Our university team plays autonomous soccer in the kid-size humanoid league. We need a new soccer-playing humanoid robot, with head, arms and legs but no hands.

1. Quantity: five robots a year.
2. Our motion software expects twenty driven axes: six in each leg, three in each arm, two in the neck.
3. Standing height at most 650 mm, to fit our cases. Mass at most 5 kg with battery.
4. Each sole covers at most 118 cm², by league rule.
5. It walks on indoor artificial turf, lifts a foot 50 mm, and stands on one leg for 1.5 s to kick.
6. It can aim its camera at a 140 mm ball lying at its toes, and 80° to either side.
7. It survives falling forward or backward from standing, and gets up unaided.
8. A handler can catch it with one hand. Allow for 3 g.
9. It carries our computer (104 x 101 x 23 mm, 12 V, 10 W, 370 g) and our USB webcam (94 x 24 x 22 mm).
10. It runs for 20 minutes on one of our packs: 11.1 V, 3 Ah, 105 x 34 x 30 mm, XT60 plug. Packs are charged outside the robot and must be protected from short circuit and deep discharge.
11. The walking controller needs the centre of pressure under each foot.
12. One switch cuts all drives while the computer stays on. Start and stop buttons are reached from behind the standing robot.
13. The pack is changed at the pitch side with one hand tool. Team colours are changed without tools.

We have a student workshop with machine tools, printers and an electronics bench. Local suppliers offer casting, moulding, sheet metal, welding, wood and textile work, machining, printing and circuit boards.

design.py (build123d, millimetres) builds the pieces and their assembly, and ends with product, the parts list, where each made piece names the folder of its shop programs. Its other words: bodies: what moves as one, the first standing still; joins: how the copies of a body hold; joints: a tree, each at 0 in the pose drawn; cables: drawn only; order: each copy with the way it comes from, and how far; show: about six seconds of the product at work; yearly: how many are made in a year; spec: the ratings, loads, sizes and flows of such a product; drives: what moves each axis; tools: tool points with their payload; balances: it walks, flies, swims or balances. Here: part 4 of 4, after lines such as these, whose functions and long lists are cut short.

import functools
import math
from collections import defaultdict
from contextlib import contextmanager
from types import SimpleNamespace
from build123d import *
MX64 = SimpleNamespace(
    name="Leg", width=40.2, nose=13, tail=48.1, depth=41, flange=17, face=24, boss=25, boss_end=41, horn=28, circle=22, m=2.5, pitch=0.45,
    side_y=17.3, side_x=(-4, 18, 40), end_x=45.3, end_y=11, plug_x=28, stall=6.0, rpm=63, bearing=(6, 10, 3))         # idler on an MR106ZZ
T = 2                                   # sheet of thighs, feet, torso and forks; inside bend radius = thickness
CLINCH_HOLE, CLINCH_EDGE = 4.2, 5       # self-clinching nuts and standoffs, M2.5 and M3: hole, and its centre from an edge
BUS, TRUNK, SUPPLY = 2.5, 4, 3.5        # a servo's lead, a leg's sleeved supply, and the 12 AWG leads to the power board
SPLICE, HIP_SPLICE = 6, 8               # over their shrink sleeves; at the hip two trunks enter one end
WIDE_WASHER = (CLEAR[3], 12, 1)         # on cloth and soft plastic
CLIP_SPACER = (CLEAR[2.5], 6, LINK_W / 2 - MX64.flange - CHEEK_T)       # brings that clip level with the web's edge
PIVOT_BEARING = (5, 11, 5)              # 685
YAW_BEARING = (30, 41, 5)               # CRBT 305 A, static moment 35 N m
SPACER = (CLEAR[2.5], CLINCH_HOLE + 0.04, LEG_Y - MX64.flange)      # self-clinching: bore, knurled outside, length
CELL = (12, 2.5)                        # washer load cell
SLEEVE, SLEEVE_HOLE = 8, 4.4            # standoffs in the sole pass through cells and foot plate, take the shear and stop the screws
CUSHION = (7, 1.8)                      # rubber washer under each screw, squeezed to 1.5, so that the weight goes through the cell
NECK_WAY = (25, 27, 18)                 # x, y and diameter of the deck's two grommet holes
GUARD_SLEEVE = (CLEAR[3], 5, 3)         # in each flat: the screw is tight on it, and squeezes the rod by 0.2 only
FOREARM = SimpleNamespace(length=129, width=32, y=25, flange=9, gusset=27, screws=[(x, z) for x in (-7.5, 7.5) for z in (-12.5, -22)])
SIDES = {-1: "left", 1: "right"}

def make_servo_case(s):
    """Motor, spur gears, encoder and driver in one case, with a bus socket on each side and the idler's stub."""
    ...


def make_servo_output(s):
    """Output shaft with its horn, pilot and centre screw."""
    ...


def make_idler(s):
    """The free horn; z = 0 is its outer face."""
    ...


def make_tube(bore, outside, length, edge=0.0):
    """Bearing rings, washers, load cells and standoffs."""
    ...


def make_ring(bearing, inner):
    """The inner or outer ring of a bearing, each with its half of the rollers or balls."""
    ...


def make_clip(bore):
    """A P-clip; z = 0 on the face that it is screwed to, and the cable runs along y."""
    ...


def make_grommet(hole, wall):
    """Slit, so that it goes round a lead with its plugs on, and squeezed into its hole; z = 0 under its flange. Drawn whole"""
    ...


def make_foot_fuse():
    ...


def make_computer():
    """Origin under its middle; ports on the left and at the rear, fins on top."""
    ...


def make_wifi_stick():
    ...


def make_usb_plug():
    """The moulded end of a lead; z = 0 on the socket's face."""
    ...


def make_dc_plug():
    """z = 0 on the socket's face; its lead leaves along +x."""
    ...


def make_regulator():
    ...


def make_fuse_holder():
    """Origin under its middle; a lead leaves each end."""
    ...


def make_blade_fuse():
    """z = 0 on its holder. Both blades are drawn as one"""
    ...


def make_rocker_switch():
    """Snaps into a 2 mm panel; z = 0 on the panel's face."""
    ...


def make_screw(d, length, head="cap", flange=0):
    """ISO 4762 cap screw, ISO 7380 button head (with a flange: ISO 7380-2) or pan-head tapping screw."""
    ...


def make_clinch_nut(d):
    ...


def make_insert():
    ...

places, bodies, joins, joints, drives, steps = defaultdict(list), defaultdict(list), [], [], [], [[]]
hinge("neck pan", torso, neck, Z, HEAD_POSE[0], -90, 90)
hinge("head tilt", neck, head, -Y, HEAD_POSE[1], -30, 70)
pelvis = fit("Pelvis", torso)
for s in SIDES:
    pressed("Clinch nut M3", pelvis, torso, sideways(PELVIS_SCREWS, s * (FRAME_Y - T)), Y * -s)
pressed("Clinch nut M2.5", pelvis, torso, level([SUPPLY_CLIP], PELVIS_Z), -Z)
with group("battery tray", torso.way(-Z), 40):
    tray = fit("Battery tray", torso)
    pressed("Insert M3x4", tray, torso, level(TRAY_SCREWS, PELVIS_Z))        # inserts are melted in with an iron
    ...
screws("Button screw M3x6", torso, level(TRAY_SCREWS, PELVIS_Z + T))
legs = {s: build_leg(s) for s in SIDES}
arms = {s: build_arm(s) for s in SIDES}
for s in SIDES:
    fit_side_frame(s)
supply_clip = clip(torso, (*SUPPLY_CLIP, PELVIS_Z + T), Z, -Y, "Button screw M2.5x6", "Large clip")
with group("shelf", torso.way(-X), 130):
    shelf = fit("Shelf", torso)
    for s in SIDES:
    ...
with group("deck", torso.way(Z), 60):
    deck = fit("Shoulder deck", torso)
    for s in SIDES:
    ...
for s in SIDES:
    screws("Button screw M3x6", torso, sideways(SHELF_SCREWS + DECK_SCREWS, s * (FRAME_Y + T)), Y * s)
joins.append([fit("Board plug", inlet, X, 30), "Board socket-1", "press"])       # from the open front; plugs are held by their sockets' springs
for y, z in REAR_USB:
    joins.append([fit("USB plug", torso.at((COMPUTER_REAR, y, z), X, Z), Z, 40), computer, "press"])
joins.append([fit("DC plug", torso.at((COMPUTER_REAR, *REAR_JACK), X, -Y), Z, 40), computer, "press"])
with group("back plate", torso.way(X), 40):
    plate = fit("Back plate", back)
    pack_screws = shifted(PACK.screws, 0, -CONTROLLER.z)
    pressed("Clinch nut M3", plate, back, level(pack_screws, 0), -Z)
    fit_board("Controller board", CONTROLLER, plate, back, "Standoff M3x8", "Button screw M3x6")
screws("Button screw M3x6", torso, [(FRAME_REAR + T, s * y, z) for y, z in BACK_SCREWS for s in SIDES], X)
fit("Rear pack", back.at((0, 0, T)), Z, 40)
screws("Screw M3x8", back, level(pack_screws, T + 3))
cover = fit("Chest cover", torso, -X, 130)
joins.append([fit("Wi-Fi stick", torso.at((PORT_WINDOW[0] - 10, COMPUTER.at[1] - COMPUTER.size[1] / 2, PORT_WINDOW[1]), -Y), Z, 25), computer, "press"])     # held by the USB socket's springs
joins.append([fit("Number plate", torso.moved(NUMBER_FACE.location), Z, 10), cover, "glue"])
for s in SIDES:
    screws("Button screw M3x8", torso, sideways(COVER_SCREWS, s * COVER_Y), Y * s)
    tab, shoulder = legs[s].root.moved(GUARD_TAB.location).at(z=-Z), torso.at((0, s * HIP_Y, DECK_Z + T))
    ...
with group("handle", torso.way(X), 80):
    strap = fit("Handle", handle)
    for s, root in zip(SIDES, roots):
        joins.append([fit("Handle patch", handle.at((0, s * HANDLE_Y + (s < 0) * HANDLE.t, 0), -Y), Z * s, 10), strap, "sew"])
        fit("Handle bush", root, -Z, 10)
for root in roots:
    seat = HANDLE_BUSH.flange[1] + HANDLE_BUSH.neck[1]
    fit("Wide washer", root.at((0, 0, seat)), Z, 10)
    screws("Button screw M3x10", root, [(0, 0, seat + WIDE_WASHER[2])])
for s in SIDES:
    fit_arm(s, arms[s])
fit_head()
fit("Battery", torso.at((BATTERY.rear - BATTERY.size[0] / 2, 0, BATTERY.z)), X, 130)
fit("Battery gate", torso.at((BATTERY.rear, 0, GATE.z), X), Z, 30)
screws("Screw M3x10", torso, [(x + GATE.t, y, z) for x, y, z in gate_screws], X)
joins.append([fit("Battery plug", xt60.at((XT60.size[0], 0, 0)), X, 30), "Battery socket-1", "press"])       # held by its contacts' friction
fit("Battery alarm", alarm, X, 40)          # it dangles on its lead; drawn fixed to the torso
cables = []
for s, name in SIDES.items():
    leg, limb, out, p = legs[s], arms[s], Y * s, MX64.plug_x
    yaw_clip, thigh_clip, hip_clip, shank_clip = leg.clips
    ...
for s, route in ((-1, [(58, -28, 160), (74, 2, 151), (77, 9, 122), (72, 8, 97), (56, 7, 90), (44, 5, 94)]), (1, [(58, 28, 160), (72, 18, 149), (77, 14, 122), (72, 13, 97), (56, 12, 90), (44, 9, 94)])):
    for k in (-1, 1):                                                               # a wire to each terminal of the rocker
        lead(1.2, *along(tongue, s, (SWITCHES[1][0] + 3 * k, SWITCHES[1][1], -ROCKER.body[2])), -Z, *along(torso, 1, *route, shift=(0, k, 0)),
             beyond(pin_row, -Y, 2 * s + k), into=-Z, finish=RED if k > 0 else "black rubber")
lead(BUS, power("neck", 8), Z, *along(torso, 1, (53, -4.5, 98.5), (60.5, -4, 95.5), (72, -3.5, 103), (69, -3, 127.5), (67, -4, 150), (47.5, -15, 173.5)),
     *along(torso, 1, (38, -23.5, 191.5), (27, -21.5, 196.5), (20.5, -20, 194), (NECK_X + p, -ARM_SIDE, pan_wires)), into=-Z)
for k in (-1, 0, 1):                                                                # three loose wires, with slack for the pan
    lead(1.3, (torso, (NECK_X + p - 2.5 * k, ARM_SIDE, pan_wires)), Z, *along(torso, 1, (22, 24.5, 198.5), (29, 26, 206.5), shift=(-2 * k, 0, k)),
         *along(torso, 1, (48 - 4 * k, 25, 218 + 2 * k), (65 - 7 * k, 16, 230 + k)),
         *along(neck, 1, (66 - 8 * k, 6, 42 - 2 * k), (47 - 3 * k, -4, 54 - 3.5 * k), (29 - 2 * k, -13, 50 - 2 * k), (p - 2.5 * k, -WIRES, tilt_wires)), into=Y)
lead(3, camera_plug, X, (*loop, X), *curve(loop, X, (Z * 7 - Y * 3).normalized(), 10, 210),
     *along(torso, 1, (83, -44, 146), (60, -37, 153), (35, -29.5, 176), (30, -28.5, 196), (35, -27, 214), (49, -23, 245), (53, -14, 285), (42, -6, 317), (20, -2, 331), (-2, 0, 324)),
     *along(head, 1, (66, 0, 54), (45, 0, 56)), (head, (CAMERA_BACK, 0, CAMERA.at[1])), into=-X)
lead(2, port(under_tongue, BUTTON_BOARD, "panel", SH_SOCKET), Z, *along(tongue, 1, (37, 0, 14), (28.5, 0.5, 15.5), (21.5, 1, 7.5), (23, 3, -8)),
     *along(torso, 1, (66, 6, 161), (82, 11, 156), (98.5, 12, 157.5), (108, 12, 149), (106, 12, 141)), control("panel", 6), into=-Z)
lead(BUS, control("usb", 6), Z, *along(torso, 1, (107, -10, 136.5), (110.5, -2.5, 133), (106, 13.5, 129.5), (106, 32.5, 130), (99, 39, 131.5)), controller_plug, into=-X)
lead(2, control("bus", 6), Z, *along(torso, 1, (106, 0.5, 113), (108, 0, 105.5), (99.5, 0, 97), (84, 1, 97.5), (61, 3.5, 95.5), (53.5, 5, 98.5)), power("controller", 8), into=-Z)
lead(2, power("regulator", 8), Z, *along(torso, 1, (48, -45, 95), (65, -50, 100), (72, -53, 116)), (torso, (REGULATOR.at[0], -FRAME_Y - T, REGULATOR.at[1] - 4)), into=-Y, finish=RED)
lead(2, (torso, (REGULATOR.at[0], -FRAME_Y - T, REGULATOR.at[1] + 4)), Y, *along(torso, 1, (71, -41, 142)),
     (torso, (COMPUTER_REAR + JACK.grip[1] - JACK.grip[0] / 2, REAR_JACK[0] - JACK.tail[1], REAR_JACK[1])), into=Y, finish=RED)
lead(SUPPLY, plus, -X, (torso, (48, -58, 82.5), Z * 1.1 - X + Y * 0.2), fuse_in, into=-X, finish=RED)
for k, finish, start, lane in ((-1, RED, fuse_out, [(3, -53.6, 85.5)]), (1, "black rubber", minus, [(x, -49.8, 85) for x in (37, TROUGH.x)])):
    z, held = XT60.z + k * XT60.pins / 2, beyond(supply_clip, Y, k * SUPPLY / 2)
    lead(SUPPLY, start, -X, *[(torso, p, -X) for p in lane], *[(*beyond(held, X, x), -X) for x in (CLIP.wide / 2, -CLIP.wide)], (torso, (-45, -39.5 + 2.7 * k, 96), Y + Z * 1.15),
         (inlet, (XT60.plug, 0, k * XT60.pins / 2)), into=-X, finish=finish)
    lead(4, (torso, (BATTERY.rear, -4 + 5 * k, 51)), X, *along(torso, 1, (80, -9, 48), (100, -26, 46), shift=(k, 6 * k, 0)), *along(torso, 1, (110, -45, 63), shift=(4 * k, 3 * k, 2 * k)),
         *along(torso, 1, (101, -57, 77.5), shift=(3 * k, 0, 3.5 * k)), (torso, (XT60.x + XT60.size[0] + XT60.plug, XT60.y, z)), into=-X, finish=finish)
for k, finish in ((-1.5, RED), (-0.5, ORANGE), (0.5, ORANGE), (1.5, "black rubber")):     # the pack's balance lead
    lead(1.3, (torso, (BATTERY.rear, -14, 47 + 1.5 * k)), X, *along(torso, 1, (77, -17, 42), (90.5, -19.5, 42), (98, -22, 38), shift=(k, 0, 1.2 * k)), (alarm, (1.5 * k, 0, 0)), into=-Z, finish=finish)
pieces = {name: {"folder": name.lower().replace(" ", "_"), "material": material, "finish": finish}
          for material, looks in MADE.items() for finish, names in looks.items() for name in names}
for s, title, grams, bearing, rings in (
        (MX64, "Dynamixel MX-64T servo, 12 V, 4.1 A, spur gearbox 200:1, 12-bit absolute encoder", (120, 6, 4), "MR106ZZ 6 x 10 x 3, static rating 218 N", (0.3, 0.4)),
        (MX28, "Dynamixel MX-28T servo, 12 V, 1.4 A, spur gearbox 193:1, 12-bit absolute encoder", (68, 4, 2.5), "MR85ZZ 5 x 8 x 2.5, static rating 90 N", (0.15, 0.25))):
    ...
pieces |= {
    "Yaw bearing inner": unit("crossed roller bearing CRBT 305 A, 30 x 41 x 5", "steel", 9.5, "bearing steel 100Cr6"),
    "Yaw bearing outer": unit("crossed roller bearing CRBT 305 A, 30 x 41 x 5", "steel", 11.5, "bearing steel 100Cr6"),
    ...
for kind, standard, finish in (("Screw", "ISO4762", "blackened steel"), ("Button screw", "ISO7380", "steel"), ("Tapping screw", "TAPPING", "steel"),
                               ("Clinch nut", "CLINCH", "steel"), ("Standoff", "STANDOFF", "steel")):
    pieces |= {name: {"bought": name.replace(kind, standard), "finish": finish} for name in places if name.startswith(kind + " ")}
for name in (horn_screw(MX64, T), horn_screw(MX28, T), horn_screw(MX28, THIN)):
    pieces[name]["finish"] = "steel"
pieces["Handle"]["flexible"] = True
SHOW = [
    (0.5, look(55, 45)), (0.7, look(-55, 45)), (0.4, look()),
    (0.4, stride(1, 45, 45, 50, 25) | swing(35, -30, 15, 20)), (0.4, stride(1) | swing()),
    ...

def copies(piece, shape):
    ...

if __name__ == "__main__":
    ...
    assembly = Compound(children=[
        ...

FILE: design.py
        *copies("Clip spacer", make_tube(*CLIP_SPACER)),  # Clip spacer
        *copies("Computer", make_computer()),  # Computer
        *copies("DC plug", make_dc_plug()),  # DC plug
        *copies("Deck grommet", make_grommet(NECK_WAY[2], T)),  # Deck grommet
        *copies("Foot fuse", make_foot_fuse()),  # Foot fuse
        *copies("Fuse holder", make_fuse_holder()),  # Fuse holder
        *copies("Guard sleeve", make_tube(*GUARD_SLEEVE)),  # Guard sleeve
        *copies("Knee spacer", make_tube(*SPACER)),  # Knee spacer
        *copies("Large clip", make_clip(HIP_SPLICE)),  # Large clip
        *copies("Lead clip", make_clip(BUS)),  # Lead clip
        *copies("Leg idler", make_idler(MX64)),  # Leg idler
        *copies("Leg idler bearing inner", make_ring(MX64.bearing, True)),  # Leg idler bearing inner
        *copies("Leg idler bearing outer", make_ring(MX64.bearing, False)),  # Leg idler bearing outer
        *copies("Leg servo case", make_servo_case(MX64)),  # Leg servo case
        *copies("Leg servo output", make_servo_output(MX64)),  # Leg servo output
        *copies("Load cell", make_tube(SLEEVE_HOLE, *CELL)),  # Load cell
        *copies("Main fuse", make_blade_fuse()),  # Main fuse
        *copies("Regulator", make_regulator()),  # Regulator
        *copies("Rocker switch", make_rocker_switch()),  # Rocker switch
        *copies("Rubber washer", make_tube(SLEEVE_HOLE, *CUSHION)),  # Rubber washer
        *copies("USB plug", make_usb_plug()),  # USB plug
        *copies("Wi-Fi stick", make_wifi_stick()),  # Wi-Fi stick
        *copies("Wide washer", make_tube(*WIDE_WASHER)),  # Wide washer
        *copies("Yaw bearing inner", make_ring(YAW_BEARING, True)),  # Yaw bearing inner
        *copies("Yaw bearing outer", make_ring(YAW_BEARING, False)),  # Yaw bearing outer
        *copies("Button screw M2.5x5", make_screw(2.5, 5, "button")),  # Button screw M2.5x5
        *copies("Button screw M2.5x6", make_screw(2.5, 6, "button")),  # Button screw M2.5x6
        *copies("Button screw M2.5x8", make_screw(2.5, 8, "button")),  # Button screw M2.5x8
        *copies("Button screw M3x10", make_screw(3, 10, "button")),  # Button screw M3x10
        *copies("Button screw M3x6", make_screw(3, 6, "button")),  # Button screw M3x6
        *copies("Button screw M3x8", make_screw(3, 8, "button")),  # Button screw M3x8
        *copies("Clinch nut M2.5", make_clinch_nut(2.5)),  # Clinch nut M2.5
        *copies("Clinch nut M3", make_clinch_nut(3)),  # Clinch nut M3
        *copies("Flanged screw M3x6", make_screw(3, 6, "button", 6.9)),  # Flanged screw M3x6
        *copies("Insert M3x4", make_insert()),  # Insert M3x4
        *copies("Pivot bearing inner", make_tube(PIVOT_BEARING[0], 6.9, PIVOT_BEARING[2], 0.15)),  # Pivot bearing inner
        *copies("Pivot bearing outer", make_tube(6.96, *PIVOT_BEARING[1:], 0.15)),  # Pivot bearing outer
        *copies("Screw M2.5x10", make_screw(2.5, 10)),  # Screw M2.5x10
        *copies("Screw M2.5x16", make_screw(2.5, 16)),  # Screw M2.5x16
        *copies("Screw M2.5x5", make_screw(2.5, 5)),  # Screw M2.5x5
        *copies("Screw M2.5x6", make_screw(2.5, 6)),  # Screw M2.5x6
        *copies("Screw M2.5x8", make_screw(2.5, 8)),  # Screw M2.5x8
        *copies("Screw M2x4", make_screw(2, 4)),  # Screw M2x4
        *copies("Screw M2x5", make_screw(2, 5)),  # Screw M2x5
        *copies("Screw M3x10", make_screw(3, 10)),  # Screw M3x10
        *copies("Screw M3x8", make_screw(3, 8)),  # Screw M3x8
        *copies("Standoff M2.5x5", make_tube(2.5, CLINCH_HOLE, 5)),  # Standoff M2.5x5
        *copies("Standoff M3x5", make_tube(3, CLINCH_HOLE, 5)),  # Standoff M3x5
        *copies("Standoff M3x8", make_tube(3, CLINCH_HOLE, 8)),  # Standoff M3x8
        *copies("Tapping screw 2.2x9.5", make_screw(2.2, 9.5, "pan")),  # Tapping screw 2.2x9.5
    ])

product = {
    "name": "EROS kid-size soccer humanoid",
    "yearly": 5,
    "pieces": pieces,
    "bodies": {"torso": bodies["torso"], **bodies},
    "joins": joins,
    "joints": joints,
    "drives": drives,
    "tools": [{"on": f"Forearm-{k}", "at": arms[s].forearm.spot((0, FOREARM.y, -FOREARM.length)), "payload_kg": 0} for k, s in enumerate(SIDES, 1)],     # no hands
    "balances": True,
    "cables": cables,
    "order": steps[0],
    "show": [{"move": move, "seconds": seconds} for seconds, move in SHOW],
    "spec": {"grams": 4700, "volts": 11.1, "run_hours": 0.33},
}
